**Kick-off: four-axis palletizing robot arm**

Our packing customers stack sacks, cartons and full crates by hand. They need a floor-standing robot arm that lifts these from a conveyor and builds pallets all day.

**The work**
- It carries 120 kg, gripper included, at 3 m from its vertical axis of turn.
- The load stays level throughout.
- The tool face rises to at least 2 m above the floor.
- It serves pallets through at least 300° of turn. It swings at 90°/s or more and turns the load at 120°/s or more.
- It returns to a position within ±1 mm.

**What it meets**
- Grippers to ISO 9409-1-160-6-M10, which need 6 bar air and a 24 V control line near the tool.
- A cabinet with 380 V three-phase servo supplies. Lines must not hang along the arms, and must be replaceable without unbolting the robot.
- A concrete floor: the fixed footprint is at most 1.65 m square.
- Lift trucks with forks 100 x 40 mm, for the robot and its test load.

**Conditions and safety**
- Dusty halls, IP54.
- The arm holds its load when power fails.
- If control fails at speed, no axis may run iron against iron.
- Positions survive a power cut and routine service.

**Test load**
- Each robot comes with a frame of at least 80 kg that bolts to the tool face, for running in. It also stands on the floor by itself.
- Robot, floor mounting and test load together weigh at most 2,000 kg.

**Business**
- 60 a year, at a middle price: below the large makers, but not a bargain machine.
- We are a small automation builder used to iron castings, machining and welding. We cannot grind gear teeth, and 60 a year will not pay for press tools.

# The design

**What 120 kg at 3 m asks**

The payload weighs 120 × 9.81 = 1,177 N. At 3 m that is 3.5 kN m about the base, before the arms' own weight. Holding is continuous work, so it must stay below each reducer's rated torque. Acceleration may use the peak.

**Keeping the load level with four drives**

1. **Two hinged arms, not a sliding boom.** A one-piece boom on a column, reaching 3 m and drawing in to 1 m, sticks out 2 m behind the column when drawn in, and sweeps that space as it turns.

2. **Rods level the wrist.** A fifth drive would hold 1,177 N × 0.258 m = 304 N m at the wrist and depend on control. Two rods, 1,200 and 1,355 mm long, run parallel to the arms and join at an elbow plate. They weigh more than a drive, but need no power or programming. The plate's levers are 480 mm at 35° and 570 mm at 150°, so neither rod comes into line with its lever. The shortest working lever is 480 × sin 13° = 108 mm.

3. **The forearm's drive sits at the shoulder.** Its motor and reducer weigh 88 kg. At the elbow they would add 88 × 9.81 × 1.2 = 1,036 N m to the lower arm. A 510 mm crank and a rear link move the forearm instead. The controller keeps 25° to 155° between the arms, because the link loses leverage beyond that.

4. **Heights.** The shoulder is 785 mm above the floor. With the lower arm upright and the forearm level, the tool face reaches only 785 + 1,200 − 182 = 1,803 mm. The forearm therefore rises 18° above level.

**Torque at each axis**

5. **Drives.** Continuous motor torque is taken through the ratio at 80 % efficiency. The three large motors keep it up only to 1,500 rpm. At axis 2's full speed, 5.5 kW leaves about 18 N m, or 2,800 N m at the arm.

| Axis | Ratio | Motor gives, N m | Reducer rated / peak, N m | Speed |
|---|---|---|---|---|
| 1, turn | 134.9 | 3,777 | 3,136 / 7,840 | 100°/s |
| 2, lower arm | 192.75 | 5,397 | 4,900 / 12,250 | 90°/s |
| 3, forearm | 192.75 | 5,397 | 4,900 / 12,250 | 90°/s |
| 4, flange | 126 | 504 | 412 / 1,029 | 140°/s |

Axis 3 holds 1,177 × 1.355 = 1,595 N m of payload, and an estimated 2,380 N m with the links. On axis 4, a 120 kg load 0.7 m square has 120 × 0.7² / 6 = 9.8 kg m². Reaching 140°/s in 0.1 s takes 240 N m.

6. **A gas spring helps axis 2.** Links and payload ask an estimated 4,900 N m at the forward limit, which leaves nothing below rated torque. A nitrogen traction spring with a 52 mm bore and 32 mm rod, at 57 bar, pulls 1,320 mm² × 5.7 MPa = 7.5 kN with the arm upright. Its gas space shortens from 595 to 358 mm, which raises that to 12.5 kN. On a 0.22 m lever it takes 2,750 N m and leaves 2,150.

7. **A hollow turntable.** Ten lines rise through a tube of 90 mm bore in the axis 1 reducer. That reducer's 35.61:1 alone would give 35 × 35.61 × 0.8 = 997 N m, so a 33/125-tooth pair precedes it. We cannot grind teeth, so both gears are tempered 42CrMo4, finish-hobbed and then nitrided.

**Iron that is stiff but hollow**

8. **Ductile iron sand castings** form the base, turret, arms, crank, link, plate, rods and wrist. Welded boxes would need many fitted plates round every bearing eye. At 60 a year, patterns are affordable. The lower arm's walls are mostly 12 mm thick and the forearm's 10 mm, and their ducts carry the lines. Castings need draft, mostly 1.5°, raised pads under machined faces and windows to hold cores. Eight screwed covers close most of those windows.

9. **The far cheek is a closed box**, because it alone carries the lower arm. I estimate 145 MPa there when slewing at peak torque, to be checked with strain gauges.

10. **Pivots.** The elbow turns on a 70 mm shaft with 32914 tapered bearings, and the link and wrist on 45 mm pins with 32009. Elbow spacers are ground to the measured gap, and shims set the pins' preload. The levelling rods use sealed 3206 bearings.

**Stopping a runaway**

11. **Axis 1 has a renewable post.** Peak torque presses 7,840 / 0.258 = 30 kN on it. At 104 mm above its weakest full section, that gives about 260 MPa in the 50 mm S355 post, which stays elastic below its yield of 335. A full-speed strike bends it. Polyurethane buffers stop the arms, except at the top of the crank's travel. None of the robot's own lines crosses axis 4, which has no stop.

**Floor, supply and test load**

12. **A welded S235 pedestal**, 160 mm high, leaves room under the base for the harness's free loop. Its floor plate is 1,460 mm square with 24 M16 anchors. The shoulder drives' peak of 24.5 kN m and the arms' thrust on the raised shoulder make an estimated 40 kN m at the floor. Less the effect of the weight, an outer row pulls (40,000 − 16,430 × 0.685) / 1.37 / 6 = 3.5 kN per anchor. A runaway crank turns harder: 105 kN on its buffer at 0.415 m is 44 kN m before any thrust. The anchors have to be worked out for that strike.

13. **Lines.** The 0.87 m loop shares 170° each way, or 195° a metre, in cable rated for 360°. The connector panel slides out 150 mm with its clamp, so lines can be changed in place. Air and tool sockets sit on top of the forearm. A cell in the panel keeps the encoders' turn counts, and a capacitor bridges its replacement.

14. **Test load.** A 10 mm plate on a square-tube frame weighs about 88 kg.

**Making**

- Castings: sand cast, milled, drilled in jigs, painted with seats masked.
- Pins, shaft, caps and tool flange: turned and drilled; bearing seats on shaft and fork pins ground.
- Pedestal, panel and covers: laser cut. The pedestal's top is faced after welding.
- Test frame: sawn tube, welded to a laser-cut plate.
- Bought: motors with brakes and absolute encoders, reducers, bearings, seals, gas spring, buffers, connectors and cables.

**Assembly and service**

1. Weld, paint and anchor the pedestal.
2. Join turret, axis 1 reducer and base; lay the harness through the tube; set them on the pedestal's dowels.
3. Fit the axis 1 motor, then the crank and the lower arm, each with its reducer, adapter and motor.
4. Add forearm, elbow shaft and plate, rear link, bracket and lower rod.
5. Pin on the wrist, then fit the upper rod and wrist motor.
6. Hang the balancer empty and charge it. Pull the lines through, wire the panel and close the large covers.
7. Grease, zero each axis with a gauge pin and run in with the test load.

**Check against the brief**

- Payload 120 kg: holding torques are below rated on paper; to be tested.
- All-day work: not shown. Mean motor torque, reducer life and the far cheek's fatigue must be calculated over a pallet cycle.
- Reach 3 m: met. At 155° between the arms, a 1,300 mm forearm would take the flange's centre only to 250 + 2,441 + 258 = 2,949 mm, 51 short. The forearm and upper rod are therefore 1,355 mm long: 250 + 2,495 + 258 = 3,003 mm.
- Level load: met by the parallel rods.
- Tool face at 2 m: met, 2,222 mm.
- Turn and speeds: met, 340°, 100°/s and 140°/s.
- ±1 mm: to be tested.
- Tool interface: met, with six M10 on 160 mm. Air and 24 V sockets: met. 380 V supply: met, with 70 A contacts for the large motors' 55 A peak.
- Footprint: met, 1,460 mm. Mass: estimated at 1,675 kg for everything; to be weighed.
- Forks: they fit, as the base's pockets are 118 x 52 mm and the test frame has 55 mm under its ties. The robot's balance on them is to be tested.
- Lines: replaceable in place, met. None along the arms: **missed at the wrist**, where two free loops can snag. A covered guide must hold both lines close round the wrist's pivot; their bending radius over its full swing has to be worked out, and the wrist may grow wider.
- IP54, holding on power loss, and positions through a power cut and a change of cell: to be tested. Through a change of encoder line: **missed**, as that parts the axis from the cell and loses its count. A capacitor at each motor must bridge it.
- No iron against iron: **missed at one place, in doubt at another**. Near the top of the crank's travel, only the controller keeps the wrist off the base and the floor anchors: with the lower arm 44° forward of its drawn pose, the wrist meets an anchor at 107° of the crank's 115°. The lower arm sweeps the space ahead of the crank, so a lug on the crank's hub must run into another polyurethane buffer on the turret before iron meets; the buffer's size has to be worked out from the arms' energy at full speed, and it costs at least 115 − 107 = 8° of travel. On axis 1's post steel may meet too: a full-speed strike presses about 65 kN on at most 34 × 25 mm of a 7 mm sleeve, or 76 MPa, against 20 in the lower arm's buffers. It needs a thicker sleeve and a wider dog, still to be sized. The buffers elsewhere are to be tested.
- Test load: met, 88 kg on four legs. A full-payload test needs 32 kg more.
- No ground teeth and no press tools: met. Price: not costed, which must be done before release.

Other weak spots: a crash with the arm far back can put an estimated 25 kN on the lower rod's bearings, against a static rating of 20. This stays open: the rod's eyes and pins must grow to take stronger bearings. The reducers' lengths and hole patterns must be confirmed with the supplier before patterns are made.

**What holds up release**

The model that follows still has the unbuffered crank, the loose wrist lines, the thin sleeve on axis 1's post, the weak rod bearings, and encoders that lose their count when their line is changed. Each must be cured before release. Patterns must wait too, because the cures alter the castings of turret, crank, forearm, wrist, rods, elbow plate and rod bracket.

design.py (build123d, millimetres) builds the pieces and their assembly, and ends with product, the parts list, where each made piece names the folder of its shop programs. Its other words: bodies: what moves as one, the first standing still; joins: how the copies of a body hold; joints: a tree, each at 0 in the pose drawn; loops: pins that close a linkage; couples: gears, screws, belts and cables; cables: drawn only; order: each copy with the way it comes from, and how far; show: about six seconds of the product at work; stands: false if it is held, hung or bolted down; mounted: what a wall, door or bench holds; yearly: how many are made in a year; spec: the ratings, loads, sizes and flows of such a product; drives: what moves each axis; tools: tool points with their payload; unit: two parts of one bought reducer or screw. Part 1 of 4:

FILE: design.py
"""Four-axis palletizing robot, 120 kg at 3 m, on a welded pedestal, with a test load on its flange."""
import math
from typing import NamedTuple

from build123d import *


UP, DOWN, CENTRE = 1, -1, [(0, 0)]


def polar(r, angle, centre=(0, 0)):
    return (centre[0] + r * math.cos(math.radians(angle)), centre[1] + r * math.sin(math.radians(angle)))


def ring(count, pcd, centre=(0, 0), start=0):
    return [polar(pcd / 2, start + k * 360 / count, centre) for k in range(count)]


def facing(at, angle, z=0):
    """A face at that spot that looks along the angle; its X lies along the Z axis."""
    return Plane((*at, z), x_dir=(0, 0, 1), z_dir=(*polar(1, angle), 0))


def radial(r, angle, z):
    return facing(polar(r, angle), angle, z)


def between_cheeks(at, angle, y=0):
    """The same in the turret, as it is seen from the near side."""
    return Plane(Plane.XZ.location * facing(at, angle, -y).location)


def spoke(at, z=0):
    """That spot, with its X pointing away from the centre."""
    return Plane((*at, z), x_dir=(*at, 0), z_dir=(0, 0, 1)).location


def far_face(at, angle, z):
    """A face on a link's far side, with its X at that angle."""
    return Plane((*at, z), x_dir=(*polar(1, angle), 0), z_dir=(0, 0, -1))


def on_edge(first, second, along, z, parting=0):
    """A link's drafted edge between two nodes of its outline, so far along from the first."""
    ahead = (Vector(second[:2]) - Vector(first[:2])).normalized()
    out, lean = Vector(ahead.Y, -ahead.X), math.copysign(math.tan(math.radians(DRAFT)), z - parting)
    return Plane(Vector(*first[:2], z) + ahead * along - out * lean * (z - parting), x_dir=ahead, z_dir=out + Vector(0, 0, lean))


def edge_face(first, second, along):
    """The same without draft, at the parting."""
    ahead = (Vector(second[:2]) - Vector(first[:2])).normalized()
    return Plane(Vector(first[:2]) + ahead * along, x_dir=ahead, z_dir=(ahead.Y, -ahead.X, 0))


class Hub(NamedTuple):
    """A circle that an outline wraps. The outline's other nodes are corners: (x, y, radius)."""
    x: float
    y: float
    r: float


class Hatch(NamedTuple):
    """A window through which a core is held, and its cover."""
    window: tuple
    cover: tuple
    screws: list


class Motor(NamedTuple):
    side: float
    body: float
    length: float
    spigot: float
    spigot_h: float
    pcd: float
    screw: int
    flange: float
    shaft: float
    reach: float
    key: tuple  # wide, high, long, deep in the shaft
    end_screw: int
    sockets: tuple  # power and brake; encoder
    socket_z: float


# ---------------------------------------------------------------- linkage: x and z of each pivot
SHOULDER = (-250, 785)
LOWER_LENGTH, FORE_LENGTH, CRANK_LENGTH = 1200, 1355, 510
LOWER_ANGLE, FORE_ANGLE, CRANK_ANGLE = 104, 8, 9.5
BASE_ANGLE, LOAD_ANGLE = -52, 34
AXIS2_RANGE, AXIS3_RANGE = [-56, 73], [-26, 115]
REAR_LEVER, FRONT_LEVER = polar(480, 35), polar(570, 150)
TAIL = polar(CRANK_LENGTH, CRANK_ANGLE - FORE_ANGLE)
ELBOW = polar(LOWER_LENGTH, LOWER_ANGLE, SHOULDER)
WRIST = polar(-FORE_LENGTH, FORE_ANGLE, ELBOW)
CRANK_PIN, TAIL_PIN = (polar(CRANK_LENGTH, CRANK_ANGLE, p) for p in (SHOULDER, ELBOW))
BRACKET_PIN, REAR_PIN = ((x + REAR_LEVER[0], z + REAR_LEVER[1]) for x, z in (SHOULDER, ELBOW))
FRONT_PIN, HORN_PIN = ((x + FRONT_LEVER[0], z + FRONT_LEVER[1]) for x, z in (ELBOW, WRIST))

# ---------------------------------------------------------------- castings, fits and screws
DRAFT, PAD = 1.5, 3  # every casting has draft, and pads under its machined faces
PLAY, SPIGOT_PLAY, SLIP, PRESS, LEAD = 0.04, 0.06, 0.02, 0.02, 1
DOWEL, LARGE_DOWEL = (10, 20), (16, 32)
DIAMOND_LAND, DIAMOND_WIDTH = 0.2, 0.7  # shares of the diameter of a diamond pin, which clocks what a pilot or a round dowel centres
# An axis is zeroed by a gauge pin through two reamed holes: turret facing forward, lower arm 15 degrees back, crank level, flange's dowel to the rear.
ZERO_PIN, WRIST_ZERO_PIN = 8, 6
PITCH = {3: 0.5, 4: 0.7, 5: 0.8, 6: 1, 8: 1.25, 10: 1.5, 12: 1.75, 16: 2}
CLEAR = {3: 3.4, 4: 4.5, 5: 5.5, 6: 6.6, 8: 9, 10: 11, 12: 13.5, 16: 17.5}
HEAD = {3: (5.5, 2.5), 4: (7, 3), 5: (8.5, 4), 6: (10, 5), 8: (13, 6), 10: (16, 8), 12: (18, 10), 16: (24, 14)}
SINK = {5: 10, 6: 11, 8: 15, 10: 18, 12: 20, 16: 26}
POINT, JIG_POINT = 0.364, 0.6  # the depth of a drill's point for its radius: 140 degrees on the machines, 118 in a jig
FINE, CORD, GROOVE = 1.5, 3.5, (4.8, 2.7)
FACE_CORD, FACE_GROOVE, CORNER_CORD, CORNER_LEAD = 3, (4, 2.3), 2, 2.75  # O-rings in a face, and in the corner of a spigot
MOTOR_RING, HUB_RING, SEAT_RING, FLANGE_RING = 125, 225, 245, 50  # their bores
LARGE_HATCH = Hatch((130, 52), (166, 84), [(x, y) for x in (-68, 0, 68) for y in (-34, 34)])
SMALL_HATCH, HATCH_T, HATCH_WALL = Hatch((80, 32), (116, 48), [(-50, 0), (50, 0)]), 3, 14
BUFFER_BACK, BUFFER_INSET = 6, 16  # the steel back of a buffer block, and its screws from the ends; each block is wide, long, high

# ---------------------------------------------------------------- harness
# Each line has a diameter and an angle round the turret's centre.
LINES = {"power 1": (13, 15), "power 2": (13, 64), "encoder 2": (7, 102), "power 4": (9, 134), "encoder 4": (7, 166),
         "tool": (7, 194), "air": (10, 227), "encoder 3": (7, 260), "power 3": (13, 298), "encoder 1": (7, 337)}
# Where they lie in the turret's grip, in the base's clamp (untwisted when the turret faces forward), on the way to the wrist, and in the last gland.
LANES = {line: polar(29, angle) for line, (_, angle) in LINES.items()}
BASE_BUNDLE = {line: polar(17, angle + 90) for line, (_, angle) in LINES.items()}
ARM_BUNDLE = {"power 4": (-7, 0), "encoder 4": (0, 8), "tool": (0, -8), "air": (7, 0)}
WRIST_PAIR = {"power 4": (0, -5), "encoder 4": (0, 5)}
WRIST_LOOPS = {"power 4": 260, "encoder 4": 275}  # how far they bow out from the arm's middle, between that gland and the wrist's motor
BASE_CLAMP, ARM_CLAMP, CLAMP_L = (86, 66, 66), (48, 35, 33), 30  # DIN 3015, groups 6 and 3: wide, high, between the screws
GLAND_D, GLAND_H, GLAND_THREAD, SLEEVE_D = 32, 28, 10, 27
AIR_D, TOOL_SOCKET_D, FITTING_H, FITTING_THREAD = 20, 16, 29, 16

# ---------------------------------------------------------------- pedestal
FLOOR_SIDE, FLOOR_CLIP, PLATE = 1460, 90, 20
ANCHORS = [point for along in (-550, -370, -190, 190, 370, 550) for edge in (-685, 685) for point in ((along, edge), (edge, along))]
PEDESTAL_SIDE, PEDESTAL_WALL, PEDESTAL_TOP = 860, 15, 160
TOP_SIDE, TOP_CLIP, TOP_HOLE, TOP_SLOT = 890, 35, 160, 270  # the harness hangs through this slot
TOP_SEAT, TOP_SKIM = 940, 1  # faced after welding
WALL_HEIGHT = PEDESTAL_TOP + TOP_SKIM - 2 * PLATE
GUSSET_REACH, GUSSET_TOE = 285, 18

# ---------------------------------------------------------------- base
FOOT_R, FOOT_FLAT, FOOT_H, BASE_WALL = 440, 412, 32, 14
BASE_H, BASE_SEAT, BASE_ROOF = 175, 170, 135
DOME = [(-60, -60, 20), (FOOT_R + 2, -60, 20), (FOOT_R - 2, 48, 25), (385, 108, 120), (262, 140, 60), (212, 146, 8), (210, 215, 20), (-60, 215, 20)]
FOOT_PCD = 770
FOOT_BOLTS = [polar(FOOT_PCD / 2, half + way * a) for half in (0, 180) for way in (1, -1) for a in (26, 37, 48, 59)]
FOOT_DOWELS, FOOT_DOWEL_SEAT = ring(2, FOOT_PCD, start=42.5), 13
RECESS = [(*polar(346, 13), 25), (*polar(520, 11), 20), (*polar(560, 40), 20), (*polar(520, 65), 20), (*polar(346, 67), 25), (*polar(362, 40), 350)]
STRAP_HALF, STRAP_TOP, STRAP_WALL = 135, 182, 16
FORK_WAY = [(238, 156, 10), (272, 114, 10), (520, 114, 10), (520, 260, 10), (238, 260, 10)]  # leaves 118 x 52 under each strap for a fork of 100 x 40
BOX_HALF, BOX_FRONT, BOX_FACE, BOX_TOP, LEDGE_HALF, LEDGE_TOP = 135, 335, 490, 182, 146, 112
# The stop post bears the drive's peak of 31 kN elastically. Struck at full speed, it bends at about 65 kN, stops the arm within 12 degrees and is renewed:
# a set screw in the side of its rib holds it, and it lifts out past the near edge of the turret.
STOP_R, POST_D, POST_L, POST_SHANK, POST_SEAT, POST_NECK, POST_RIB = 258, 50, 197, 56, 70, (36, 30), 52
POST_GROOVE, POST_GROOVE_Z = (52, 10), 50
POST_SCREW = facing((4 - POST_RIB, STOP_R), 180, BOX_TOP - POST_SEAT + POST_GROOVE_Z)
DOG_NOSE, DOG_SHANK, DOG_BOSS = (34, 26), (44, 40), (72, 60)  # each: diameter and length
UNDER_PAD, UNDER_Z, BASE_EARTH = (-56, 56, 208, 304), 100, (-42, 284)  # the bare face under the post's boss
PANEL_SIZE, PANEL_Z, PANEL_T, BOX_WINDOW = (236, 146), 92, 3, (190, 116)
PANEL = Plane((0, BOX_FACE, PANEL_Z), x_dir=(-1, 0, 0), z_dir=(0, 1, 0))
PANEL_SCREWS = [(x, y) for x in (-107, 107) for y in (-62, 62)]
# The power socket is a Han 24 B bulkhead housing, and the signal socket an MS3102 of shell size 28.
POWER_AT, POWER_FLANGE, POWER_CUTOUT, POWER_SCREWS = (14, -16), (140, 43, 4), (112, 35), [(x, y) for x in (-65, 65) for y in (-16, 16)]
INLET_AT, INLET_D, INLET_SCREWS, SOCKET_DEPTH = (62, 35), 41.3, ring(4, 56.1, start=45), 18
AIR_AT, TOOL_SOCKET_AT = (-72, -28), (-72, -3)
EARTH_STUD, EARTH_SPOT, EARTH_LUG, EARTH_WASHER = (26, 15), (14, 0.5), (5.3, 10, 1), (5.3, 10, 0.6)
# The harness's clamp stands on a shelf of the panel, and comes out through the window with it
CLAMP_SHELF, CLAMP_Z, CLAMP_Y = (90, 135, 8), 50, 370
# The cell is changed from outside, while a capacitor on the board keeps the counts
CELL_AT, CELL, HOLDER_D, HOLDER_DEPTH, HOLDER_NECK = (6, 38), (14.5, 50.5), 20, 44, (18, 10)
BOARD_SIZE, BOARD_AT, BOARD_T, BOARD_RISE = (72, 44), (-50, 33), 1.6, 10
BOARD_HOLES = [(x, y) for x in (-31, 31) for y in (-17, 17)]
BOARD_PLUGS, CELL_PLUG = [(x, 14) for x in (-18, -6, 6, 18)], (-18, -13)

# ---------------------------------------------------------------- servo motors
LARGE = Motor(180, 235, 275, 114.3, 3.2, 200, 12, 20, 35, 50, (10, 8, 36, 5), 8, (28, 20), 190)
SMALL = Motor(110, 135, 195, 95, 5, 130, 8, 12, 19, 35, (6, 6, 22, 3.5), 5, (18, 20), 50)
COLLAR, SOCKET_X, SOCKET_H, PLUG_L, PLUG_GRIP = 6, 21, 18, 50, 10

# ---------------------------------------------------------------- axis 1: hollow reducer of the RV-320C size, its inside
TURRET_Z = 470
R1_SEAT = PEDESTAL_TOP + BASE_SEAT
R1_CARRIER_D, R1_CASE_D, R1_FLANGE_D, R1_FLANGE_T, R1_HOLLOW, R1_SPIGOT = 330, 390, 440, 30, 138, 8
R1_RATIO, MOTOR1_ANGLE, R1_CARRIER_PCD, R1_CASE_PCD = 35.61, 50, 280, 416
R1_CARRIER_BOLTS, R1_CASE_BOLTS = ring(12, R1_CARRIER_PCD, start=15), ring(16, R1_CASE_PCD, start=MOTOR1_ANGLE + 11.25)[1:-1]
R1_CARRIER_DOWEL, R1_CASE_DOWEL = polar(R1_CARRIER_PCD / 2, 90), polar(R1_CASE_PCD / 2, MOTOR1_ANGLE + 180)
# Grease is fed on each reducer's motor side, and leaves through the bores of its cranks to a plug on the output side.
R1_CRANKS, R1_CRANK_D, R1_DRAIN = ring(3, 206, start=120), 36, radial(212, 120, BASE_SEAT - 10)
# The flanks bear 390 MPa at rated and 620 at peak torque. They are finish-hobbed in tempered steel of 30 HRC and nitrided, instead of quenched and ground
MODULE, PINION_TEETH, GEAR_TEETH, BACKLASH = 3, 33, 125, 0.12
GEAR_Z, GEAR_T, GEAR_BORE, GEAR_BOLTS, GEAR_WINDOWS, GEAR_WINDOW = 12, 20, 120, ring(6, 150), ring(6, 256, start=30), 70
GEAR_BEARING, GEAR_PILOT = (100, 125, 13), 6  # the upper bearing lies in the plane of the teeth, on the cable tube
PINION_T, PINION_L, PINION_HUB, PINION_RECESS = 24, 58, 58, (46, 13)
MOTOR1 = polar(MODULE * (PINION_TEETH + GEAR_TEETH) / 2, MOTOR1_ANGLE)
TUBE_D, TUBE_BORE, TUBE_FLANGE, TUBE_LENGTH, TUBE_BOLTS = 100, 90, (132, 8), 192, ring(4, 117, start=45)
TUBE_SPIGOT, TUBE_GROOVE, LINER_L = 15, -10, 18

# ---------------------------------------------------------------- turret: heights from its underside
DECK_H, CHAMBER_H, HOUSING_H, MOTOR1_Z, MOTOR1_PAD = 30, 38, 54, 75, 96
AXIS2 = (SHOULDER[0], SHOULDER[1] - TURRET_Z)
CHEEK_R, CHEEK_IN, CHEEK_WEB, CHEEK_OUT = 176, 132, 165, 198
DECK = [(-215, -229, 30), (85, -229, 200), (272, -50, 150), (262, 292, 40), (20, 292, 40), (-30, 248, 40), (-228, 248, 16), (-228, 80, 100), (-304, 32, 35), (-304, -32, 35), (-228, -80, 100)]
CHEEK = [Hub(*AXIS2, CHEEK_R - 8), (-205, 5, 12), (0, 5, 12), (-25, 200, 300)]
TROUGH, CHEEK_ROOT = (-520, 300), 20
# The far cheek carries the lower arm alone, so it is a closed box
CHEEK_BOX, CHEEK_FAR, CHEEK_WALL = [(-220, 8, 12), (46, 8, 12), (46, 44, 12), (20, 66, 40), (20, 352, 20), (-250, 352, 12), (-306, 150, 20), (-220, 56, 60)], 238, 18
CHEEK_ROOM, CHEEK_DISH, DISH_ROOT = (-200, 2, HOUSING_H + 4, 332), 204, 25
CHEEK_HATCH = Plane((-62, CHEEK_FAR, 104), x_dir=(1, 0, 0), z_dir=(0, 1, 0))
RIBS, RIB_T = [(-194, 165), (-130, 205), (-78, 290)], 16
# Balancer and rear link lift the near cheek's heel, so its rear rib runs out into a foot that reaches the gear chamber's wall
REAR_RIB = [(-76, 30, 8), (84, 30, 8), (84, 78, 12), (-5, 78, 50), (-21, 170, 7), (-39, 170, 7), (-39, 58, 20), (-76, 50, 8)]
CABLE_HOLE, CABLE_HOLE_D = (-162, 92), 40
SPUR = [Hub(*AXIS2, CHEEK_R - 12), (-40, 285, 100), (16, 355, 60), (16, 506, 14), (-200, 492, 200)]
SPUR_PAD = [(-70, 388, 14), (10, 372, 14), (10, 498, 12), (-104, 490, 14)]
BRACKET_BOLTS, BRACKET_DOWELS = [(-50, 406), (-10, 398), (-80, 472), (-10, 478)], [(-45, 475), (-10, 438)]
# The crank meets its buffer half a degree past its range. From full speed that takes 890 J in 19 mm with 105 kN, and the iron stays 5 mm apart
CRANK_BUFFER, CRANK_STOP, CRANK_UNDER = (70, 64, 50), CRANK_ANGLE + AXIS3_RANGE[0] - 0.5, (415, -76)
CRANK_SEAT = between_cheeks(polar(CRANK_UNDER[1] - CRANK_BUFFER[2], CRANK_STOP + 90, polar(CRANK_UNDER[0], CRANK_STOP, AXIS2)), CRANK_STOP + 90)
SADDLE, SADDLE_TOP = [(76, -182, 14), (146, -140, 14), (146, 100, 14), (76, 100, 14)], 74
BEVEL, BEVEL_HALF = between_cheeks((171, HOUSING_H), 70), 82
# The clamp of the wrist's lines stands on a pylon and points at the second axis
PYLON_R, PYLON_ANGLE, PYLON_Y = 200, 305, 11
PYLON_SEAT = between_cheeks(polar(-ARM_CLAMP[1] / 2, PYLON_ANGLE + 90, polar(PYLON_R, PYLON_ANGLE, AXIS2)), PYLON_ANGLE + 90, PYLON_Y)
PYLON = [(-182, 44, 6), (-104, 44, 6), (-132, 134, 6), (-166, 160, 3)]
GRIP_D, GRIP_T, GRIP_FREE, GRIP_RING, GRIP_BOLTS = 118, 14, (124, 17), (100, 144, 3), ring(4, 132, start=65)
TURRET_PORT, TURRET_ZERO = (160, -90), (30, 262)

# ---------------------------------------------------------------- axes 2 and 3: reducers of the RV-500N size
R2_FACE, R2_CARRIER_D, R2_CASE_D, R2_FLANGE_D, R2_LENGTH = 95, 250, 284, 325, 126
R2_FLANGE, R2_PILOT, R2_GRIP, HUB_PLATE, R2_RATIO = (75, 105), 6, 100, 35, 192.75
R2_CASE_BOLTS = ring(16, 304, start=11.25)
R2_CARRIER_BOLTS = [polar(100, group + a) for group in (0, 120, 240) for a in range(-40, 41, 16)]
ADAPTER_D, ADAPTER_T, ADAPTER_RIM, ADAPTER_SEAT, ADAPTER_RECESS = 350, 50, 47, 35, 24
ADAPTER_PORT, R2_DOWEL = (112, 0), (60, 0)
R2_CRANK_R, R2_CRANK_D, R2_DRAIN_Z, LOWER_DRAIN, CRANK_DRAIN = 80, 40, 76, 300, 180
# Two lugs on the lower arm's hub meet the buffers of a block on the far cheek, half a degree past each end of the second axis's range.
# From full speed with full load a buffer takes 1300 J in 21 mm, or 5.5 degrees, with 125 kN
STOP_BUFFER, STOP_RADIUS, STOP_ANGLE, STOP_Y, STOP_BLOCK, STOP_CORE = (76, 84, 65), 216, 26, 79, (-72, 14, 235, 395), (-32, -8, 298, 322)
STOP_SEATS = [between_cheeks(polar(-STOP_BUFFER[2], way * (STOP_ANGLE + 90), polar(STOP_RADIUS, way * STOP_ANGLE, AXIS2)), way * (STOP_ANGLE + 90), STOP_Y) for way in (1, -1)]
LUG_ANGLES = [way * (STOP_ANGLE + 0.5) - LOWER_ANGLE - end for way, end in zip((1, -1), AXIS2_RANGE)]
LUG_OUTLINES = [[(110, -36, 8), (141, -36, 5), (166, 0, 14), (260, 0, 6), (262, 66, 40), (292, 106, 5), (270, 112, 12), (110, 50, 8)], [(84, 36, 8), (84, -116, 8), (250, -36, 12), (256, 0, 6), (149, 0, 24), (139, 36, 5)]]
LUG_Z, LUG_ZERO, ZERO_LEAN = (-118, -40), (186, 22), 15
LOWER_ZERO, SPUR_ZERO = (polar(LUG_ZERO[1], angle + 90, polar(LUG_ZERO[0], angle, axis)) for angle, axis in ((LUG_ANGLES[0], (0, 0)), (LUG_ANGLES[0] + 90 - ZERO_LEAN, AXIS2)))
CRANK_ZERO = (192, -90)
INPUT2, INPUT4 = (55, 40, 27), (32, 22, 23)  # sleeve, gear, length beyond the shaft

# ---------------------------------------------------------------- pivots: bearings and seals are bore, outside, width
ELBOW_BEARING, PIN_BEARING, ROD_BEARING = (70, 100, 20), (45, 75, 20), (30, 62, 23.8)
TUBE_SEAL, ELBOW_SEAL, PIN_SEAL = (100, 120, 12), (80, 100, 10), (55, 75, 8)
LINK_EYE, LINK_FORK, WRIST_EYE, WRIST_FORK, ELBOW_EYE, ELBOW_FORK, FORK_GAP = 37, 81, 53, 93, 82, 136, 4
LINK_CAP, WRIST_CAP, CAP_T, CAP_SINK, PIN_BOLTS = 92, 100, 10, 6, ring(4, 74, start=45)
ELBOW_CAP, ELBOW_CAP_T, ELBOW_NOTCH, ELBOW_BOLTS = 165, 14, 9, ring(8, 140, start=10)
ELBOW_SEAT, ELBOW_END_BOLTS, ELBOW_WASHER_T = ELBOW_EYE - 2 - ELBOW_SEAL[2], ring(3, 40), 16
ELBOW_WASHER_SINK, SPACER_D, SPACER_BELLY = 8, 78, 91
SPACER_STOCK = 0.9  # a pair of 32914 needs up to 0.7 more than lies between its cups: each spacer is turned this much longer, and ground to the gap that is measured
# Each pair of tapered bearings has a nipple, and its seals' lips point outward, so that they let the old grease out.
NIPPLE_SINK, ELBOW_PORT, PIN_PORT = (20, 12), radial(80, 330, -38), radial(PIN_BEARING[0] / 2, 0, 0)
PLATE_Y, PLATE_HUB = 165, (139, 200)
PLATE_SEATS = (PLATE_HUB[0] + 1 + ELBOW_SEAL[2], PLATE_HUB[1] - 2)
ELBOW_SPACER, PLATE_SPACER = 2 * (ELBOW_SEAT - ELBOW_BEARING[2]), PLATE_SEATS[1] - PLATE_SEATS[0] - 2 * ELBOW_BEARING[2]
COVER_D, COVER_T, COVER_BOLTS = 136, 24, ring(4, 120, start=45)
ROD_BOSS, ROD_GAP, ROD_EYE, ROD_SHOULDER, ROD_PIN_D, ROD_CAP, ROD_CAP_T, ROD_BOLTS = 50, 4, 40, 8, 38, 90, 9, ring(4, 76, start=45)
ROD_SEAT = ROD_GAP + ROD_SHOULDER
ROD_REACH = 30  # the lower rod stands this much further out, to pass the elbow's cover when the arm runs back into its buffer
ROD_WASHER = (42, 4)
PIN_SHIM = (35, 45, 2)  # a pack that is chosen to set the preload, so that the screw draws up solid

# ---------------------------------------------------------------- links: outlines from the side, widths from above
LOWER_WALL, FORE_WALL, LINK_WALL, CRANK_WALL = 12, 10, 10, 14
HUB_R, HUB_SPLIT, LOWER_PARTING, CRANK_PARTING = 150, 16, -40, 65
LOWER_OUTLINE = [Hub(0, 0, HUB_R), (205, -15, 80), (700, -16, 2000), (980, -36, 800), Hub(LOWER_LENGTH, 0, 74), (1010, 112, 500), (700, 162, 2500), (380, 190, 1500), (90, 188, 250)]
LOWER_WIDTHS = [(-220, -98, 20), (850, -98, 200), (1000, -133, 200), (1340, -133, 20), (1340, 133, 20), (1000, 133, 200), (850, 100, 200), (385, 100, 200), (285, 118, 200), (-220, 118, 20)]
# The near side runs down to the hub in a long ramp, which leaves room for the crank.
RAMP, RAMP_ANGLE, RAMP_WALL, RAMP_BLEND = [(-300, HUB_SPLIT, 20), (164, HUB_SPLIT, 60), (390, 200, 20), (-300, 200, 20)], 42, 16, 60
# The rear and far walls thicken toward the hub, and a bulkhead with a gland closes the duct there
ROOT_OUTLINE, ROOT_WIDTHS = [Hub(0, 0, HUB_R - 4), (198, -3, 80), (350, -3, 200), (450, -15, 200)], [(-220, -72, 20), (170, -72, 200), (400, -98, 200)]
HEEL, HEEL_ANGLE, HEEL_FLOOR, HUB_WINDOW = (-400, 14, -400, 400), 11, -39, 244  # the heel is open where the lines sweep
CROTCH, BULKHEAD = 975, 12
LOWER_HATCHES = [far_face(at, angle, LOWER_WIDTHS[1][1] - PAD) for at, angle in (((380, 88), 0), ((745, 68), -6))]
ROOT_GLAND, CROTCH_GLAND = radial(227, 14, -18), facing((CROTCH, 20), 0)
# Each ear of the crank meets a buffer squarely, on a sloping pad, just after the arms have folded as far as the controller lets them
ARM_PAD, ARM_PAD_HALF = [(310, -4, 8), (411, -47, 12), (480, 0, 8), (480, 14, 8), (310, 14, 8)], 90
ARM_BUFFER, ARM_BUFFER_ALONG, ARM_BUFFER_Z = (63, 63), 68, 56
ARM_BUFFER_SEATS = [on_edge(*ARM_PAD[:2], ARM_BUFFER_ALONG, side * ARM_BUFFER_Z, LOWER_PARTING) for side in (1, -1)]
FORE_OUTLINE = [Hub(-FORE_LENGTH, 0, 51), (-1115, -44, 700), (-520, 57, 3000), (-235, 100, 280), (-95, 28, 60), Hub(0, 0, 80), (105, 46, 45), (305, 60, 300), Hub(*TAIL, 50), (215, 242, 220), (-300, 250, 600), (-1095, 51, 700)]
FORE_WIDTHS = [(-1475, -50, 20), (-1135, -50, 2000), (-300, -78, 2000), (640, -78, 20), (640, 78, 20), (-300, 78, 2000), (-1135, 50, 2000), (-1475, 50, 20)]
# The lines pass a neck in the elbow's boss and a slot in the arch, whose floor is thicker there, to a gland in the bulkhead that closes the duct
FORE_ROOM, ARCH_FLOOR, SLOT_HALF, NECK_R = (-1285, 345), [(-235, 110, 280), (-88, 38, 60)], 22, 64
ARCH_SLOT = [(-315, -140, 20), (130, -140, 20), (130, 1, 20), (*polar(2 * NECK_R, 240), NECK_R), (-NECK_R, 38, 62), (20, 86, 20), (20, 140, 20), (-315, 140, 20)]
FORE_HATCHES = [edge_face(*FORE_OUTLINE[1:3], along).offset(PAD) for along in (140, 577)]
FORE_GLAND, FORE_OUTLET, OUTLET_SPOT = facing((-450, 124), 215).offset(BULKHEAD), Plane((-1205, 0, -50), x_dir=(1, 0, 0), z_dir=(0, 0, -1)), (44, 1.5)
FORE_FITTINGS, FITTING_Y, FITTING_PAD = (-1135, -1237), 56, 17  # the tool's air union and socket, on top of the forearm
FORE_AIR, FORE_SOCKET = (Plane((x, FITTING_Y, 0), x_dir=(1, 0, 0), z_dir=(0, 1, 0)) for x in FORE_FITTINGS)
TAIL_GAP = 365
TAIL_HATCH = Plane((TAIL_GAP, 93, 0), x_dir=(0, 1, 0), z_dir=(1, 0, 0))
LINK_HALF = 31
LINK_OUTLINE = [Hub(0, 0, 53), (280, -143, 300), (920, -143, 300), Hub(LOWER_LENGTH, 0, 53), (940, -30, 300), (260, -30, 300)]
LINK_ROOM, LINK_HATCHES = (190, 1110), [far_face((x, -86.5), 0, HATCH_T - LINK_HALF) for x in (400, 840)]  # it is solid where it meets its buffer
LINK_PAD_RIM = 8  # the pad behind a sunk cover overlaps its recess, so the wall keeps its thickness there
CRANK_OUTLINE = [Hub(0, 0, HUB_R), (255, -122, 120), (340, -78, 80), (470, -76, 40), (495, -99, 20), (583, -99, 16), Hub(CRANK_LENGTH, 0, 58), (215, 56, 120)]
CRANK_WIDTHS = [(-220, 24, 20), (198, 24, 60), (335, -78, 80), (680, -78, 20), (680, 78, 20), (310, 78, 200), (170, 98, 200), (-220, 98, 20)]
# The rear link meets a buffer in the crank's fork just after the arms have stretched as far as the controller lets them, and has 13 degrees to stop in
LINK_BUFFER, LINK_STOP, LINK_LEVER = (60, 100, 65), 136, 128
LINK_SEAT = facing(polar(LINK_OUTLINE[0].r + LINK_BUFFER[2], LINK_STOP + 90, polar(LINK_LEVER, LINK_STOP, (CRANK_LENGTH, 0))), LINK_STOP - 90)
CRANK_ROOM = [(120, -160, 8), (425, -160, 8), (425, 120, 8), (152, 120, 8), (152, 62, 8), (189, -35, HUB_R + CRANK_WALL), (120, -112, 8)]  # it follows the hub, so the wall between them is even
CRANK_FLOOR, CRANK_WEB, CRANK_WINDOW = -59, 22, 36  # the buffer closes the window
SHELF, SHELF_HALF = [(564, -83, 8), (685, -94, 8), (688, -66, 8), (564, -60, 8)], 135
PLATE_OUTLINE = [Hub(0, 0, 86), (200, 92, 400), Hub(*REAR_LEVER, 44), (-110, 205, 500), Hub(*FRONT_LEVER, 48), (-250, 70, 600)]
PLATE_POCKETS = [[(-440, 280, 14), (-238, 86, 60), (-100, 8, 14), (-52, 90, 40), (-12, 104, 14), (-12, 198, 14), (-112, 184, 300)], [(10, 104, 14), (70, 74, 30), (100, 46, 10), (190, 108, 100), (365, 268, 10), (10, 202, 14)]]
ROD_DEPTH, ROD_NECK = 38, 135
BRACKET_EYE, BRACKET_T = (BRACKET_PIN[0], BRACKET_PIN[1] - TURRET_Z), 45
BRACKET_GRIP = 20  # under its screws' heads
BRACKET_OUTLINE = [(-74, 386, 16), (14, 366, 30), (70, 420, 100), (158, 448, 30), Hub(*BRACKET_EYE, 45), (75, 535, 100), (20, 506, 60), (-110, 494, 16)]
BRACKET_HEAD = [(28, 500, 8), (152, 452, 10), Hub(*BRACKET_EYE, 42), (78, 532, 100)]

# ---------------------------------------------------------------- wrist, and axis 4 with a reducer of the RV-42N size
BOWL_X, BOWL_R, BOWL_TOP, BOWL_BOTTOM, BOWL_ROOF = -258, 93, -37, -138, -60
BOWL = Plane((BOWL_X, 0, 0), x_dir=(1, 0, 0), z_dir=(0, 1, 0))
HORN_IN, HORN_OUT, HORN_PARTING, WRIST_GAP = 59, WRIST_FORK - PAD, -74, -160
WRIST_SIDE = [Hub(0, 0, 51), (-95, 10, 60), (-165, -42, 60), (-262, -42, 12), (-262, -132, 12), (-190, -132, 100), (-80, -92, 150)]
HORN = [Hub(0, 0, 49), (-150, 88, 300), Hub(*FRONT_LEVER, 43), (-378, -5, 150), (-325, -126, 20), (-190, -128, 100), (-80, -88, 150)]
HORN_WINDOW = [(-432, 222, 24), (-392, 110, 100), (-322, -43, 24), (-160, -43, 50), (-160, 42, 24)]
R4_FACE, R4_CARRIER_D, R4_CASE_D, R4_FLANGE_D, R4_LENGTH, R4_FLANGE, R4_RATIO = -150, 116, 135, 159, 70, (25, 40), 126
R4_CASE_BOLTS, R4_CARRIER_BOLTS, R4_DOWEL = ring(16, 147, start=11.25), ring(9, 78), polar(49, 20)
BOWL_PORT, WRIST_ZERO = Plane((BOWL_X - BOWL_R, -70, 0), z_dir=(-1, 0, 0)), (-87, 0)
# The tool face is ISO 9409-1-160-6-M10: 200 h8 outside, a recess of 100 H7 and a dowel hole of 10 H7.
TOOL_D, TOOL_T, TOOL_PILOT, TOOL_BOLTS, TOOL_DOWEL = 200, 32, (100, 8), ring(6, 160, start=30), [(80, 0)]
TOOL_RIM, TOOL_SINK = 24, 11
LOAD_SIDE, LOAD_PLATE, LOAD_TUBE, LOAD_WALL, LOAD_LEG, LOAD_TIE, LOAD_TIE_Z = 690, 10, 100, 4, 290, 60, 205

# ---------------------------------------------------------------- balancer: lengths from its lower pivot
# Nitrogen at 57 bar on the piston's rod side pulls with 7.5 kN when the arm is upright and 12.5 kN at full reach,
# where it takes 2750 of the 4900 N m that links and payload ask of axis 2. It is hung empty and then charged.
BALANCER_FOOT, BALANCER_HEAD = (SHOULDER[0] - 5, SHOULDER[1] + 223), (1040, 28)
BALANCER_TOP = polar(BALANCER_HEAD[1], LOWER_ANGLE + 90, polar(BALANCER_HEAD[0], LOWER_ANGLE, SHOULDER))
BALANCER_LENGTH, BALANCER_BOSS, BALANCER_BOSS_D = math.dist(BALANCER_FOOT, BALANCER_TOP), 172, 70
BALANCER_SPIGOT, BALANCER_COLLAR, BALANCER_CAP, BALANCER_WASHER = (36, 14), (46, 12), (66, 5), (13, 35, 5)
END_D, END_BORE, END_SPHERE, END_BALL, END_WIDTH, END_M, END_THREAD, END_NECK = 64, 25, 35.5, 20, 17, 24, (41, 94), 54
BALANCER_Y = BALANCER_BOSS + BALANCER_COLLAR[1] + END_BALL / 2
BARREL_D, BARREL_BORE, BARREL_CONE, BARREL_ROOM, BARREL_END = 60, 52, 84, (100, 718), 742
PISTON_Z, PISTON_T, PISTON_ROD = 112, 20, 32

FEATURES = []  # what the pieces built so far have of turned profiles, holes and seats: their programs are written from it


# ================================================================ shapes
def outline(nodes, inset=0):
    """A face of lines and tangent arcs, counter-clockwise round the nodes."""
    wraps = [node.r if isinstance(node, Hub) else 0 for node in nodes]
    pairs = zip(nodes, nodes[1:] + nodes[:1], wraps, wraps[1:] + wraps[:1])
    ways = [math.atan2(b[1] - a[1], b[0] - a[0]) + math.asin((ra - rb) / math.dist(a[:2], b[:2])) for a, b, ra, rb in pairs]
    outward = lambda way: Vector(math.sin(way), -math.cos(way))
    arcs = []
    for k, node in enumerate(nodes):
        centre, r, turn = Vector(node[:2]), node[2], (ways[k] - ways[k - 1]) % math.tau
        if not wraps[k]:
            turn = (turn + math.pi) % math.tau - math.pi
            r = math.copysign(r, turn)
            centre -= outward(ways[k - 1] + turn / 2) * r / math.cos(turn / 2)
        arcs.append([centre + outward(ways[k - 1] + turn * share) * (r - inset) for share in (0, 0.5, 1)])
    edges = []
    for arc, following in zip(arcs, arcs[1:] + arcs[:1]):
        edges += [Edge.make_three_point_arc(*arc), Edge.make_line(arc[2], following[0])]
    return Face(Wire(edges))


def oblong(x0, x1, y0, y1, r):
    return outline([(x0, y0, r), (x1, y0, r), (x1, y1, r), (x0, y1, r)])


def centred(size, r, at=(0, 0)):
    return oblong(at[0] - size[0] / 2, at[0] + size[0] / 2, at[1] - size[1] / 2, at[1] + size[1] / 2, r)


def prism(face, z0, z1, plane=Plane.XY):
    return Solid.extrude(face.moved(Pos(Z=z0)), (0, 0, z1 - z0)).moved(plane.location)


def rod(at, d, z0, z1, plane=Plane.XY):
    return Solid.make_cylinder(d / 2, z1 - z0).moved(plane.location * Pos(*at, z0))


def span(x0, x1):
    """All that lies between two stations of a link."""
    return Solid.make_box(x1 - x0, 800, 800).moved(Pos(x0, -400, -400))


def rounded(body, radius, skip=None):
    """Rounds the rims of a casting's sides."""
    sides = [f for f in body.faces() if abs(f.normal_at().Z) > 0.5 and (skip is None or abs(f.center().Z - skip) > 0.01)]
    edges = [e for f in sides for e in f.edges()]
    return body.fillet(radius, [e for e in edges if edges.count(e) == 1])


def blended(body, radius):
    """Rounds the crease across a casting's near side."""
    side = [f for f in body.faces() if f.normal_at().Z > 0.5]
    normals = lambda edge: [f.normal_at(edge @ 0.5) for f in side if edge in f.edges()]
    return body.fillet(radius, [e for e in body.edges() for pair in [normals(e)] if pair[1:] and pair[0].get_angle(pair[1]) > 1])


def slab(face, z0, z1, parting=0, edge=0, draft=DRAFT, plane=Plane.XY):
    """A face drawn out to both sides of the parting, with draft and rounded rims."""
    halves = [Solid.extrude_taper(face, (0, 0, z1 - parting), draft)] if z1 > parting else []
    halves += [Solid.extrude_taper(face, (0, 0, parting - z0), draft).mirror(Plane.XY)] if z0 < parting else []
    body = (halves[0].fuse(halves[1]) if halves[1:] else halves[0]).solid().moved(Pos(Z=parting))
    return (rounded(body, edge, parting) if edge else body).moved(plane.location)


def beam(nodes, widths, edge, parting=0, inset=0, ramp=None):
    """A link's body: its outline from the side, cut to its widths from above and to a ramp. With inset, the room inside."""
    reach = max(abs(z) for _, z, _ in widths) + 5
    body = (slab(outline(nodes, inset), -reach, reach, parting) & prism(outline(widths, inset), -400, 400, Plane.XZ)).solid()
    return rounded(blended(body.cut(ramp).solid(), RAMP_BLEND - inset) if ramp else body, edge)


def lathed(profile):
    """A solid of revolution about Z through (radius, z) points."""
    return Solid.revolve(Face(Wire.make_polygon([(r, 0, z) for r, z in profile])), 360, Axis.Z)


def boss(at, d, z0, z1, parting=0, plane=Plane.XY):
    """A round boss with draft, d across at the parting."""
    r = lambda z: d / 2 - abs(z - parting) * math.tan(math.radians(DRAFT))
    return lathed([(0, z0), *((r(z), z) for z in sorted({z0, z1, min(max(parting, z0), z1)})), (0, z1)]).moved(plane.location * Pos(*at))


def fork_gap(x0, eye, y0=-300, y1=400, x1=1500):
    return prism(oblong(x0, x1, -eye - FORK_GAP, eye + FORK_GAP, 12), -y1, -y0, Plane.XZ)


def hatch_pad(seat, hatch, rim=1):
    """The flat land of a cover, with a rim round it."""
    return prism(centred([size + 2 * rim for size in hatch.cover], 12 + rim), -HATCH_WALL, 0, seat)


def window(seat, hatch):
    return prism(centred(hatch.window, hatch.window[1] / 2 - 1), -HATCH_WALL - 12, 1, seat)


def around(points, centre):
    return [(x + centre[0], y + centre[1]) for x, y in points]


# ================================================================ machined features
def cut(kind, profile, points, z, up, plane, **sizes):
    """Takes a hole of that profile out of the piece at each point; its mouth lies at z of the plane and looks UP or DOWN."""
    mouths, way = [plane.from_local_coords((x, y, z)) for x, y in points], plane.z_dir * up
    add([lathed(profile).moved(Plane(mouth, z_dir=way).location) for mouth in mouths], mode=Mode.SUBTRACT)
    FEATURES.append(dict(kind=kind, at=mouths, up=way, **sizes))


def drilled(points, z, d, depth, up=UP, plane=Plane.XY, point=POINT):
    cut("drill", [(0, 0), (d / 2, 0), (d / 2, -depth), (0, -depth - point * d / 2)], points, z, up, plane, d=d, depth=depth)


def reamed(points, z, d, depth, up=UP, plane=Plane.XY, milled=False):
    """In a jig the reamer goes down to the drill's point; on the mill it stops short of it."""
    spare, point = (2, POINT) if milled else (0.1, JIG_POINT)
    r, floor = d / 2 - 0.1, depth + spare
    cut("ream", [(0, 0), (d / 2, 0), (d / 2, -depth), (r, -depth), (r, -floor), (0, -floor - point * r)], points, z, up, plane, d=d, depth=depth, spare=spare)


def dowelled(points, z, size, up=UP, plane=Plane.XY, depth=None):
    """The seat of a dowel that is pressed down to the floor, by half its length unless a depth is given."""
    reamed(points, z, size[0], depth or size[1] / 2, up, plane)


def tapped(points, z, m, depth, up=UP, plane=Plane.XY, pitch=None, floor=None):
    """floor: how deep the drill goes, if further than the tap needs."""
    pitch = pitch or PITCH[m]
    r, floor = (m - pitch) / 2, floor or depth + 2 * pitch
    cut("tap", [(0, 0), (m / 2, 0), (m / 2, -depth), (r, -depth), (r, -floor), (0, -floor - POINT * r)], points, z, up, plane, d=m, depth=depth, pitch=pitch, spare=floor - depth)


def grease_way(at, z, length, up=UP, plane=Plane.XY):
    """A drilling with the thread of a nipple or plug at its mouth."""
    tapped([at], z, 10, 10, up, plane, 1, length)


def drain(at, z, up, outlet):
    """Leads a reducer's old grease from a spot of its seat to the outlet in the rim."""
    drilled([at], z, 10, abs(z - outlet.origin.Z) + 5, up, point=JIG_POINT)
    grease_way((0, 0), 0, round(math.dist(at, tuple(outlet.origin)[:2])), plane=outlet)


def spotted(points, z, d, depth, up=UP, plane=Plane.XY):
    cut("spot", [(0, 1), (d / 2, 1), (d / 2, -depth), (0, -depth)], points, z, up, plane, d=d, depth=depth)


def counterbored(points, z, m, depth, sink, up=UP):
    drilled(points, z, CLEAR[m], depth + 1, up)
    spotted(points, z, SINK[m], sink, up)


def bored(points, z, d, depth, core=0, up=UP, plane=Plane.XY, fit=True, lead=LEAD):
    """A seat with its lead-in; core is the hole that is there before."""
    mouth = [(d / 2 + lead, 0), (d / 2, -lead)] if fit else [(d / 2, 0)]
    cut("bore", [(0, 0), *mouth, (d / 2, -depth), (0, -depth)], points, z, up, plane, d=d, depth=depth, core=core, fit=fit, lead=lead)


def ring_groove(at, z, bore, up=UP):
    """The groove of an O-ring of that bore in a face."""
    r, (wide, deep) = (bore + FACE_CORD) / 2, FACE_GROOVE
    cut("groove", [(r - wide / 2, 0), (r + wide / 2, 0), (r + wide / 2, -deep), (r - wide / 2, -deep)], [at], z, up, Plane.XY, d=2 * r, width=wide, depth=deep)


def turned(outside, inside=()):
    """Revolves a profile about Z; both lists are (diameter, z) with z rising."""
    inside = list(inside) or [(0, outside[0][1]), (0, outside[-1][1])]
    FEATURES.append(dict(kind="profile", outside=outside, inside=inside))
    with BuildSketch(Plane.XZ) as section:
        Polygon(*[(d / 2, z) for d, z in outside + inside[::-1]], align=None)
    revolve(section.sketch, Axis.Z)


def steps(*lands, edge=0.5):
    """An outside from lands (diameter, from, to), with every proud edge broken."""
    points = []
    for k, (d, z0, z1) in enumerate(lands):
        before, after = lands[k - 1][0] if k else 0, lands[k + 1][0] if lands[k + 1:] else 0
        points += [(d - 2 * edge, z0), (d, z0 + edge)] if d - before > 3 * edge else [(d, z0)]
        points += [(d, z1 - edge), (d - 2 * edge, z1)] if d - after > 3 * edge else [(d, z1)]
    return points


def hollow(d, z0, z1, edge=0.5):
    return [(d + 2 * edge, z0), (d, z0 + edge), (d, z1 - edge), (d + 2 * edge, z1)]


def core_for(size):
    """The cored hole behind a bearing or seal."""
    return size[1] - 14


def abutment(bearing):
    """The bore of the shoulder behind a tapered bearing's cup, which leaves its cage free."""
    return bearing[1] - 7


def bearing_eye(points, half, bearing, seal):
    """Seats for two tapered roller bearings, back to back, each behind its seal."""
    deep = 2 + seal[2] + bearing[2]
    for up in (UP, DOWN):
        bored(points, half * up, bearing[1] - PRESS, deep, 0, up)
        bored(points, (half - deep) * up, abutment(bearing), half - deep + 1, 0, up, fit=False)


def pin_fork(at, half):
    """Both ears of a fork, bored in line, with the screws of the pin's head."""
    bored([at], half, PIN_SEAL[0], 2 * half)
    tapped(around(PIN_BOLTS, at), half, 6, 15)


def rod_boss(at, z, reach=0):
    """The seat of a rod's pin; z is the face under its head."""
    up = UP if z > 0 else DOWN
    bored([at], z, ROD_PIN_D, ROD_BOSS + reach, 0, up)
    tapped(around(ROD_BOLTS, at), z, 5, 14, up)


def reducer_seat(up, outlet):
    """A hub's pilot, O-ring groove, dowel and blind threads for the carrier of its reducer; outlet is the angle of its drain."""
    bored(CENTRE, up * (R2_FACE + R2_PILOT), R2_CARRIER_D, R2_PILOT, 0, up)
    ring_groove((0, 0), up * R2_FACE, HUB_RING, up)
    tapped(R2_CARRIER_BOLTS, up * R2_FACE, 16, 24, up)
    dowelled([R2_DOWEL], up * R2_FACE, LARGE_DOWEL, up)
    drain(polar(R2_CRANK_R, outlet), up * R2_FACE, up, radial(HUB_R, outlet, up * R2_DRAIN_Z))


def balancer_seat(at, plane=Plane.XY):
    d, depth = BALANCER_SPIGOT[0], BALANCER_SPIGOT[1] + 1
    bored([at], BALANCER_BOSS + 2, BALANCER_COLLAR[0] + 4, 2, plane=plane, fit=False)
    bored([at], BALANCER_BOSS, d, depth, plane=plane)
    tapped([at], BALANCER_BOSS - depth, 12, 31, plane=plane)


def hatch_screws(seats, hatch):
    for seat in seats:
        tapped(hatch.screws, 0, 5, 9, plane=seat)

def buffer_screws(size):
    return ring(2, size[1] - 2 * BUFFER_INSET, start=90)


def motor_bolts(motor, centre=(0, 0)):
    return ring(4, motor.pcd, centre, 45)


# ================================================================ pedestal
def clipped(side, clip):
    a, b = side / 2, side / 2 - clip
    return [(b, -a), (a, -b), (a, b), (b, a), (-b, a), (-a, b), (-a, -b), (-b, -a)]


def make_floor_plate():
    with BuildPart() as plate:
        with BuildSketch():
            Polygon(*clipped(FLOOR_SIDE, FLOOR_CLIP), align=None)
            with Locations(*ANCHORS):
                Circle(10, mode=Mode.SUBTRACT)
        extrude(amount=PLATE)
    return plate.part


def make_pedestal_wall():
    with BuildPart() as wall:
        Box(PEDESTAL_SIDE - PEDESTAL_WALL, WALL_HEIGHT, PEDESTAL_WALL, align=Align.MIN)
    return wall.part


def make_gusset():
    with BuildPart() as gusset:
        with BuildSketch():
            Polygon((0, 0), (GUSSET_REACH, 0), (GUSSET_REACH, GUSSET_TOE), (GUSSET_TOE, WALL_HEIGHT), (0, WALL_HEIGHT), align=None)
        extrude(amount=PEDESTAL_WALL)
    return gusset.part


def make_pedestal_top():
    with BuildPart() as top:
        with BuildSketch():
            Polygon(*clipped(TOP_SIDE, TOP_CLIP), align=None)
            SlotCenterPoint((0, TOP_SLOT / 2), (0, 0), TOP_HOLE, mode=Mode.SUBTRACT)
        extrude(amount=PLATE)
        bored(CENTRE, PLATE, TOP_SEAT, TOP_SKIM, TOP_HOLE, fit=False)
        tapped(FOOT_BOLTS, PLATE - TOP_SKIM, 16, PLATE + 4)
        dowelled(FOOT_DOWELS, PLATE - TOP_SKIM, LARGE_DOWEL, depth=FOOT_DOWEL_SEAT)
    return top.part


# ================================================================ castings: each as poured, with stock on its machined faces, then as machined
def skirt(inset=0):
    """The base's dome between its two flats, or with inset the room under it."""
    top, low = BASE_ROOF if inset else BASE_H - PAD, -20
    section = outline(DOME, inset) & Face.make_rect(2 * FOOT_R, top - low).moved(Pos(FOOT_R, (top + low) / 2))
    dome = Solid.revolve(section.faces()[0].moved(Plane.XZ.location), 360, Axis.Z).rotate(Axis.Z, 90)
    halves = [slab(outline(RECESS, -inset), -30 if inset else FOOT_H + 2, BASE_H, BASE_H, edge=0 if inset else 5)]
    halves += [halves[0].mirror(Plane.XZ), prism(outline(FORK_WAY, -inset), -FOOT_R, FOOT_R, Plane.XZ)]
    flats = slab(Face.make_rect(2 * (FOOT_FLAT - inset), 3 * FOOT_R), low, BASE_H, low)
    return (dome & flats).cut(*halves, *(half.mirror(Plane.YZ) for half in halves))


def fork_tunnels():
    """The ways of a lift truck's forks, over the dome."""
    reach, outer = STRAP_HALF + 20, FOOT_FLAT - STRAP_WALL - 6
    return [prism(oblong(x0, x1, FOOT_H + 8, STRAP_TOP - STRAP_WALL, 10), -reach, reach, Plane.XZ) for x0, x1 in ((236, outer), (-outer, -236))]


def box_room():
    return slab(oblong(-BOX_HALF + 20, BOX_HALF - 20, BOX_FRONT + BASE_WALL, BOX_FACE - 22, 14), BASE_WALL, BOX_TOP - BASE_WALL, BASE_WALL, edge=6)


def base_hollows(stock):
    room = skirt(BASE_WALL).cut(slab(oblong(*UNDER_PAD, 14), UNDER_Z - stock, BASE_SEAT, BASE_SEAT))
    rib = slab(oblong(BASE_WALL + 3 - POST_RIB, POST_RIB - BASE_WALL - 3, UNDER_PAD[3] + 1, BOX_FRONT + 40, 10), UNDER_Z, BOX_TOP - BASE_WALL - 8, UNDER_Z, edge=6)
    return [room, rib, box_room(), prism(centred(BOX_WINDOW, 12), -40, 10, PANEL), rod((0, 0), TUBE_BORE, BASE_ROOF - 10, BASE_H + 10)]


def base_casting(stock=0, cored=True):
    with BuildPart() as base:
        add(slab(centred((2 * FOOT_FLAT - 6, 2 * STRAP_HALF), 10), -10, STRAP_TOP, -10, edge=6))
        add(slab(oblong(-BOX_HALF, BOX_HALF, BOX_FRONT, BOX_FACE - PAD, 12), -10, BOX_TOP, -10, edge=6))
        add(slab(oblong(-LEDGE_HALF, LEDGE_HALF, BOX_FRONT + 10, BOX_FACE - 2 * PAD, 12), -10, LEDGE_TOP, -10, edge=4))
        add(slab(oblong(-POST_RIB, POST_RIB, 150, BOX_FRONT + 30, 12), -10, BOX_TOP, -10, edge=6))
        add([*fork_tunnels() * cored, boss((0, 0), 410, BASE_ROOF, STRAP_TOP + 1, STRAP_TOP + 1)], mode=Mode.SUBTRACT)
        add([skirt(), boss((0, 0), R1_CARRIER_D + 36, BASE_ROOF + 5, BASE_H + stock, BASE_ROOF)])
        add(prism(centred((PANEL_SIZE[0] + 4, PANEL_SIZE[1] + 4), 8), -20, stock, PANEL))
        add(rod((0, 0), 1200, -30, -stock), mode=Mode.SUBTRACT)
        for room in base_hollows(stock) * cored:
            add(room, mode=Mode.SUBTRACT)
    return base.part


def make_base():
    post = [(0, STOP_R)]
    with BuildPart() as base:
        add(base_casting())
        bored(CENTRE, BASE_H, R1_CARRIER_D, BASE_H - BASE_SEAT, TUBE_BORE)
        bored(CENTRE, BASE_SEAT, TUBE_D, TUBE_SPIGOT + 1, TUBE_BORE)
        ring_groove((0, 0), BASE_SEAT, SEAT_RING)
        tapped(TUBE_BOLTS, BASE_SEAT, 5, 14)
        drilled(R1_CARRIER_BOLTS, BASE_SEAT, CLEAR[16], BASE_SEAT - BASE_ROOF + 1)
        spotted(R1_CARRIER_BOLTS, BASE_ROOF, 28, 2, DOWN)
        dowelled([R1_CARRIER_DOWEL], BASE_SEAT, LARGE_DOWEL)
        drain(R1_CRANKS[0], BASE_SEAT, UP, R1_DRAIN)
        drilled(FOOT_BOLTS, 0, CLEAR[16], FOOT_H + 3, DOWN)
        spotted(FOOT_BOLTS, FOOT_H + 2, 28, 2)
        reamed(FOOT_DOWELS, 0, LARGE_DOWEL[0], LARGE_DOWEL[1] - FOOT_DOWEL_SEAT + 2, DOWN)
        bored(post, BOX_TOP, POST_SHANK, POST_SEAT)
        tapped(CENTRE, 0, 8, 24, plane=POST_SCREW)
        tapped([BASE_EARTH], UNDER_Z, 5, 13, DOWN)
        reamed([(-TURRET_ZERO[1], TURRET_ZERO[0])], STRAP_TOP, ZERO_PIN, STRAP_WALL + 2)
        tapped(PANEL_SCREWS, 0, 5, 12, plane=PANEL)
    return base.part


def gear_chamber():
    """The cored room of the first axis's gears, with the holes that are bored into it and the seat of the cable grip."""
    lip, r = R1_SPIGOT + 1, R1_CASE_D / 2 + 2
    return [rod((0, 0), R1_CASE_D - 6, -10, lip), lathed([(0, lip), (r, lip), (r, CHAMBER_H - 7), (r - 10, CHAMBER_H), (0, CHAMBER_H)]), rod((0, 0), core_for(TUBE_SEAL), 0, HOUSING_H),
            rod((0, 0), GRIP_D, HOUSING_H, HOUSING_H + GRIP_T + 10), rod(MOTOR1, LARGE.spigot + 2, lip, MOTOR1_Z - 8), rod(MOTOR1, LARGE.spigot - 6, lip, MOTOR1_Z + 10)]


def cheek_room():
    """The hollow of the far cheek, with a finger into the block of the stops."""
    face = (oblong(*CHEEK_ROOM, 12) - Pos(*AXIS2) * Face(Wire.make_circle(CHEEK_DISH + 12))).face()
    return [rounded(room, 8).moved(Plane.XZ.location) for room in (prism(face, CHEEK_WALL - CHEEK_FAR, -CHEEK_WEB), prism(oblong(*STOP_CORE, 11), -CHEEK_OUT, LUG_Z[1] - 2 * CHEEK_WALL))]


def over(seat, half, reach, root, high=100):
    """The free room over a seat, with a radius at the foot of what stands on either side."""
    return prism(oblong(-half, half, 0, high, root), -reach, reach, Plane.XZ).moved(seat.location)


def turret_casting(stock=0, cored=True):
    side, seat = Plane.XZ, R2_FACE + R2_FLANGE[0]
    lug = (BALANCER_FOOT[0], BALANCER_FOOT[1] - TURRET_Z)
    with BuildPart() as turret:
        add(slab(outline(CHEEK), -CHEEK_WEB, CHEEK_WEB, edge=6, draft=1, plane=side))
        add(boss(AXIS2, 2 * CHEEK_R + 10, -CHEEK_OUT, CHEEK_OUT, plane=side))
        ribs = [slab(oblong(x - RIB_T / 2, x + RIB_T / 2, 12, top, 6), CHEEK_WEB - 10, CHEEK_OUT - 5, CHEEK_WEB - 10, edge=3, plane=side) for x, top in RIBS]
        add([*ribs, slab(outline(REAR_RIB), CHEEK_IN - CHEEK_ROOT, CHEEK_OUT - 5, CHEEK_IN - CHEEK_ROOT, edge=3, plane=side)])
        dish = slab(Pos(*AXIS2) * Face(Wire.make_circle(CHEEK_DISH)), -CHEEK_FAR - 1, -CHEEK_OUT, -CHEEK_FAR - 1, edge=DISH_ROOT, draft=20, plane=side)
        add(slab(outline(CHEEK_BOX), -CHEEK_FAR, -100, -100, edge=8, draft=1, plane=side).cut(dish))
        add(slab(outline(SPUR), PAD - CHEEK_WEB, 2 - CHEEK_IN, 2 - CHEEK_IN, edge=5, plane=side))
        add(slab(outline(SPUR_PAD), -CHEEK_WEB - stock, 10 - CHEEK_WEB, 10 - CHEEK_WEB, plane=side))
        add(slab(outline([Hub(*lug, BALANCER_BOSS_D / 2), (lug[0] - 50, lug[1] - 70, 6), (lug[0] + 50, lug[1] - 70, 6)]), CHEEK_IN - 2, BALANCER_BOSS + 2, CHEEK_IN - 2, edge=3, plane=side))
        add(prism(oblong(-CHEEK_IN, CHEEK_IN, HOUSING_H - 1, 700, CHEEK_ROOT), *TROUGH, Plane.YZ), mode=Mode.SUBTRACT)
        add(prism(oblong(*STOP_BLOCK, 8), -CHEEK_WEB + 6, LUG_Z[1], side).cut(*(over(seat, CHEEK_IN - STOP_Y + 1, 80, 14) for seat in STOP_SEATS)))
        add(slab(outline(PYLON), -PYLON_Y - ARM_CLAMP[0] / 2, ARM_CLAMP[0] / 2 - PYLON_Y, -PYLON_Y, plane=side).cut(over(PYLON_SEAT, 40, 40, 8)))
        add([slab(outline(DECK), 2, DECK_H, 2, edge=8), slab(Face(Wire.make_circle(R1_CASE_D / 2 + 20)), 10, HOUSING_H, 10, edge=10)])
        add(slab(centred((2 * MOTOR1_PAD, 2 * MOTOR1_PAD), 24, MOTOR1), 10, MOTOR1_Z + stock, 10))
        add([boss((0, 0), GRIP_RING[1] + 2, HOUSING_H - 5, HOUSING_H + GRIP_T, HOUSING_H - 5), slab(Pos(-STOP_R, 0) * Face(Wire.make_circle(DOG_BOSS[0] / 2)), 10, DOG_BOSS[1], 10, edge=6)])
        add(over(BEVEL, BEVEL_HALF, 120, 8).cut(span(-100, BEVEL.origin.X - 10)), mode=Mode.SUBTRACT)
        add([slab(outline(SADDLE), HOUSING_H - 5, SADDLE_TOP, HOUSING_H - 5, edge=6).cut(over(CRANK_SEAT, BEVEL_HALF, 60, 8)), prism(centred(CRANK_BUFFER[:2], 4), -14, 0, CRANK_SEAT)])
        add([rod((0, 0), R1_FLANGE_D + 4, -stock, 10), rod((-STOP_R, 0), DOG_SHANK[0] + 16, -stock, 10)])
        if cored:
            add([*gear_chamber(), *cheek_room(), window(CHEEK_HATCH, SMALL_HATCH)], mode=Mode.SUBTRACT)
        add(rod(AXIS2, R2_CASE_D - 6, -CHEEK_OUT - 1, CHEEK_OUT + 1, side), mode=Mode.SUBTRACT)
        add([rod(AXIS2, R2_FLANGE_D - 6, *ends, side) for ends in ((seat + PAD, CHEEK_OUT + 1), (-CHEEK_OUT - 1, -seat - PAD))], mode=Mode.SUBTRACT)
    return turret.part
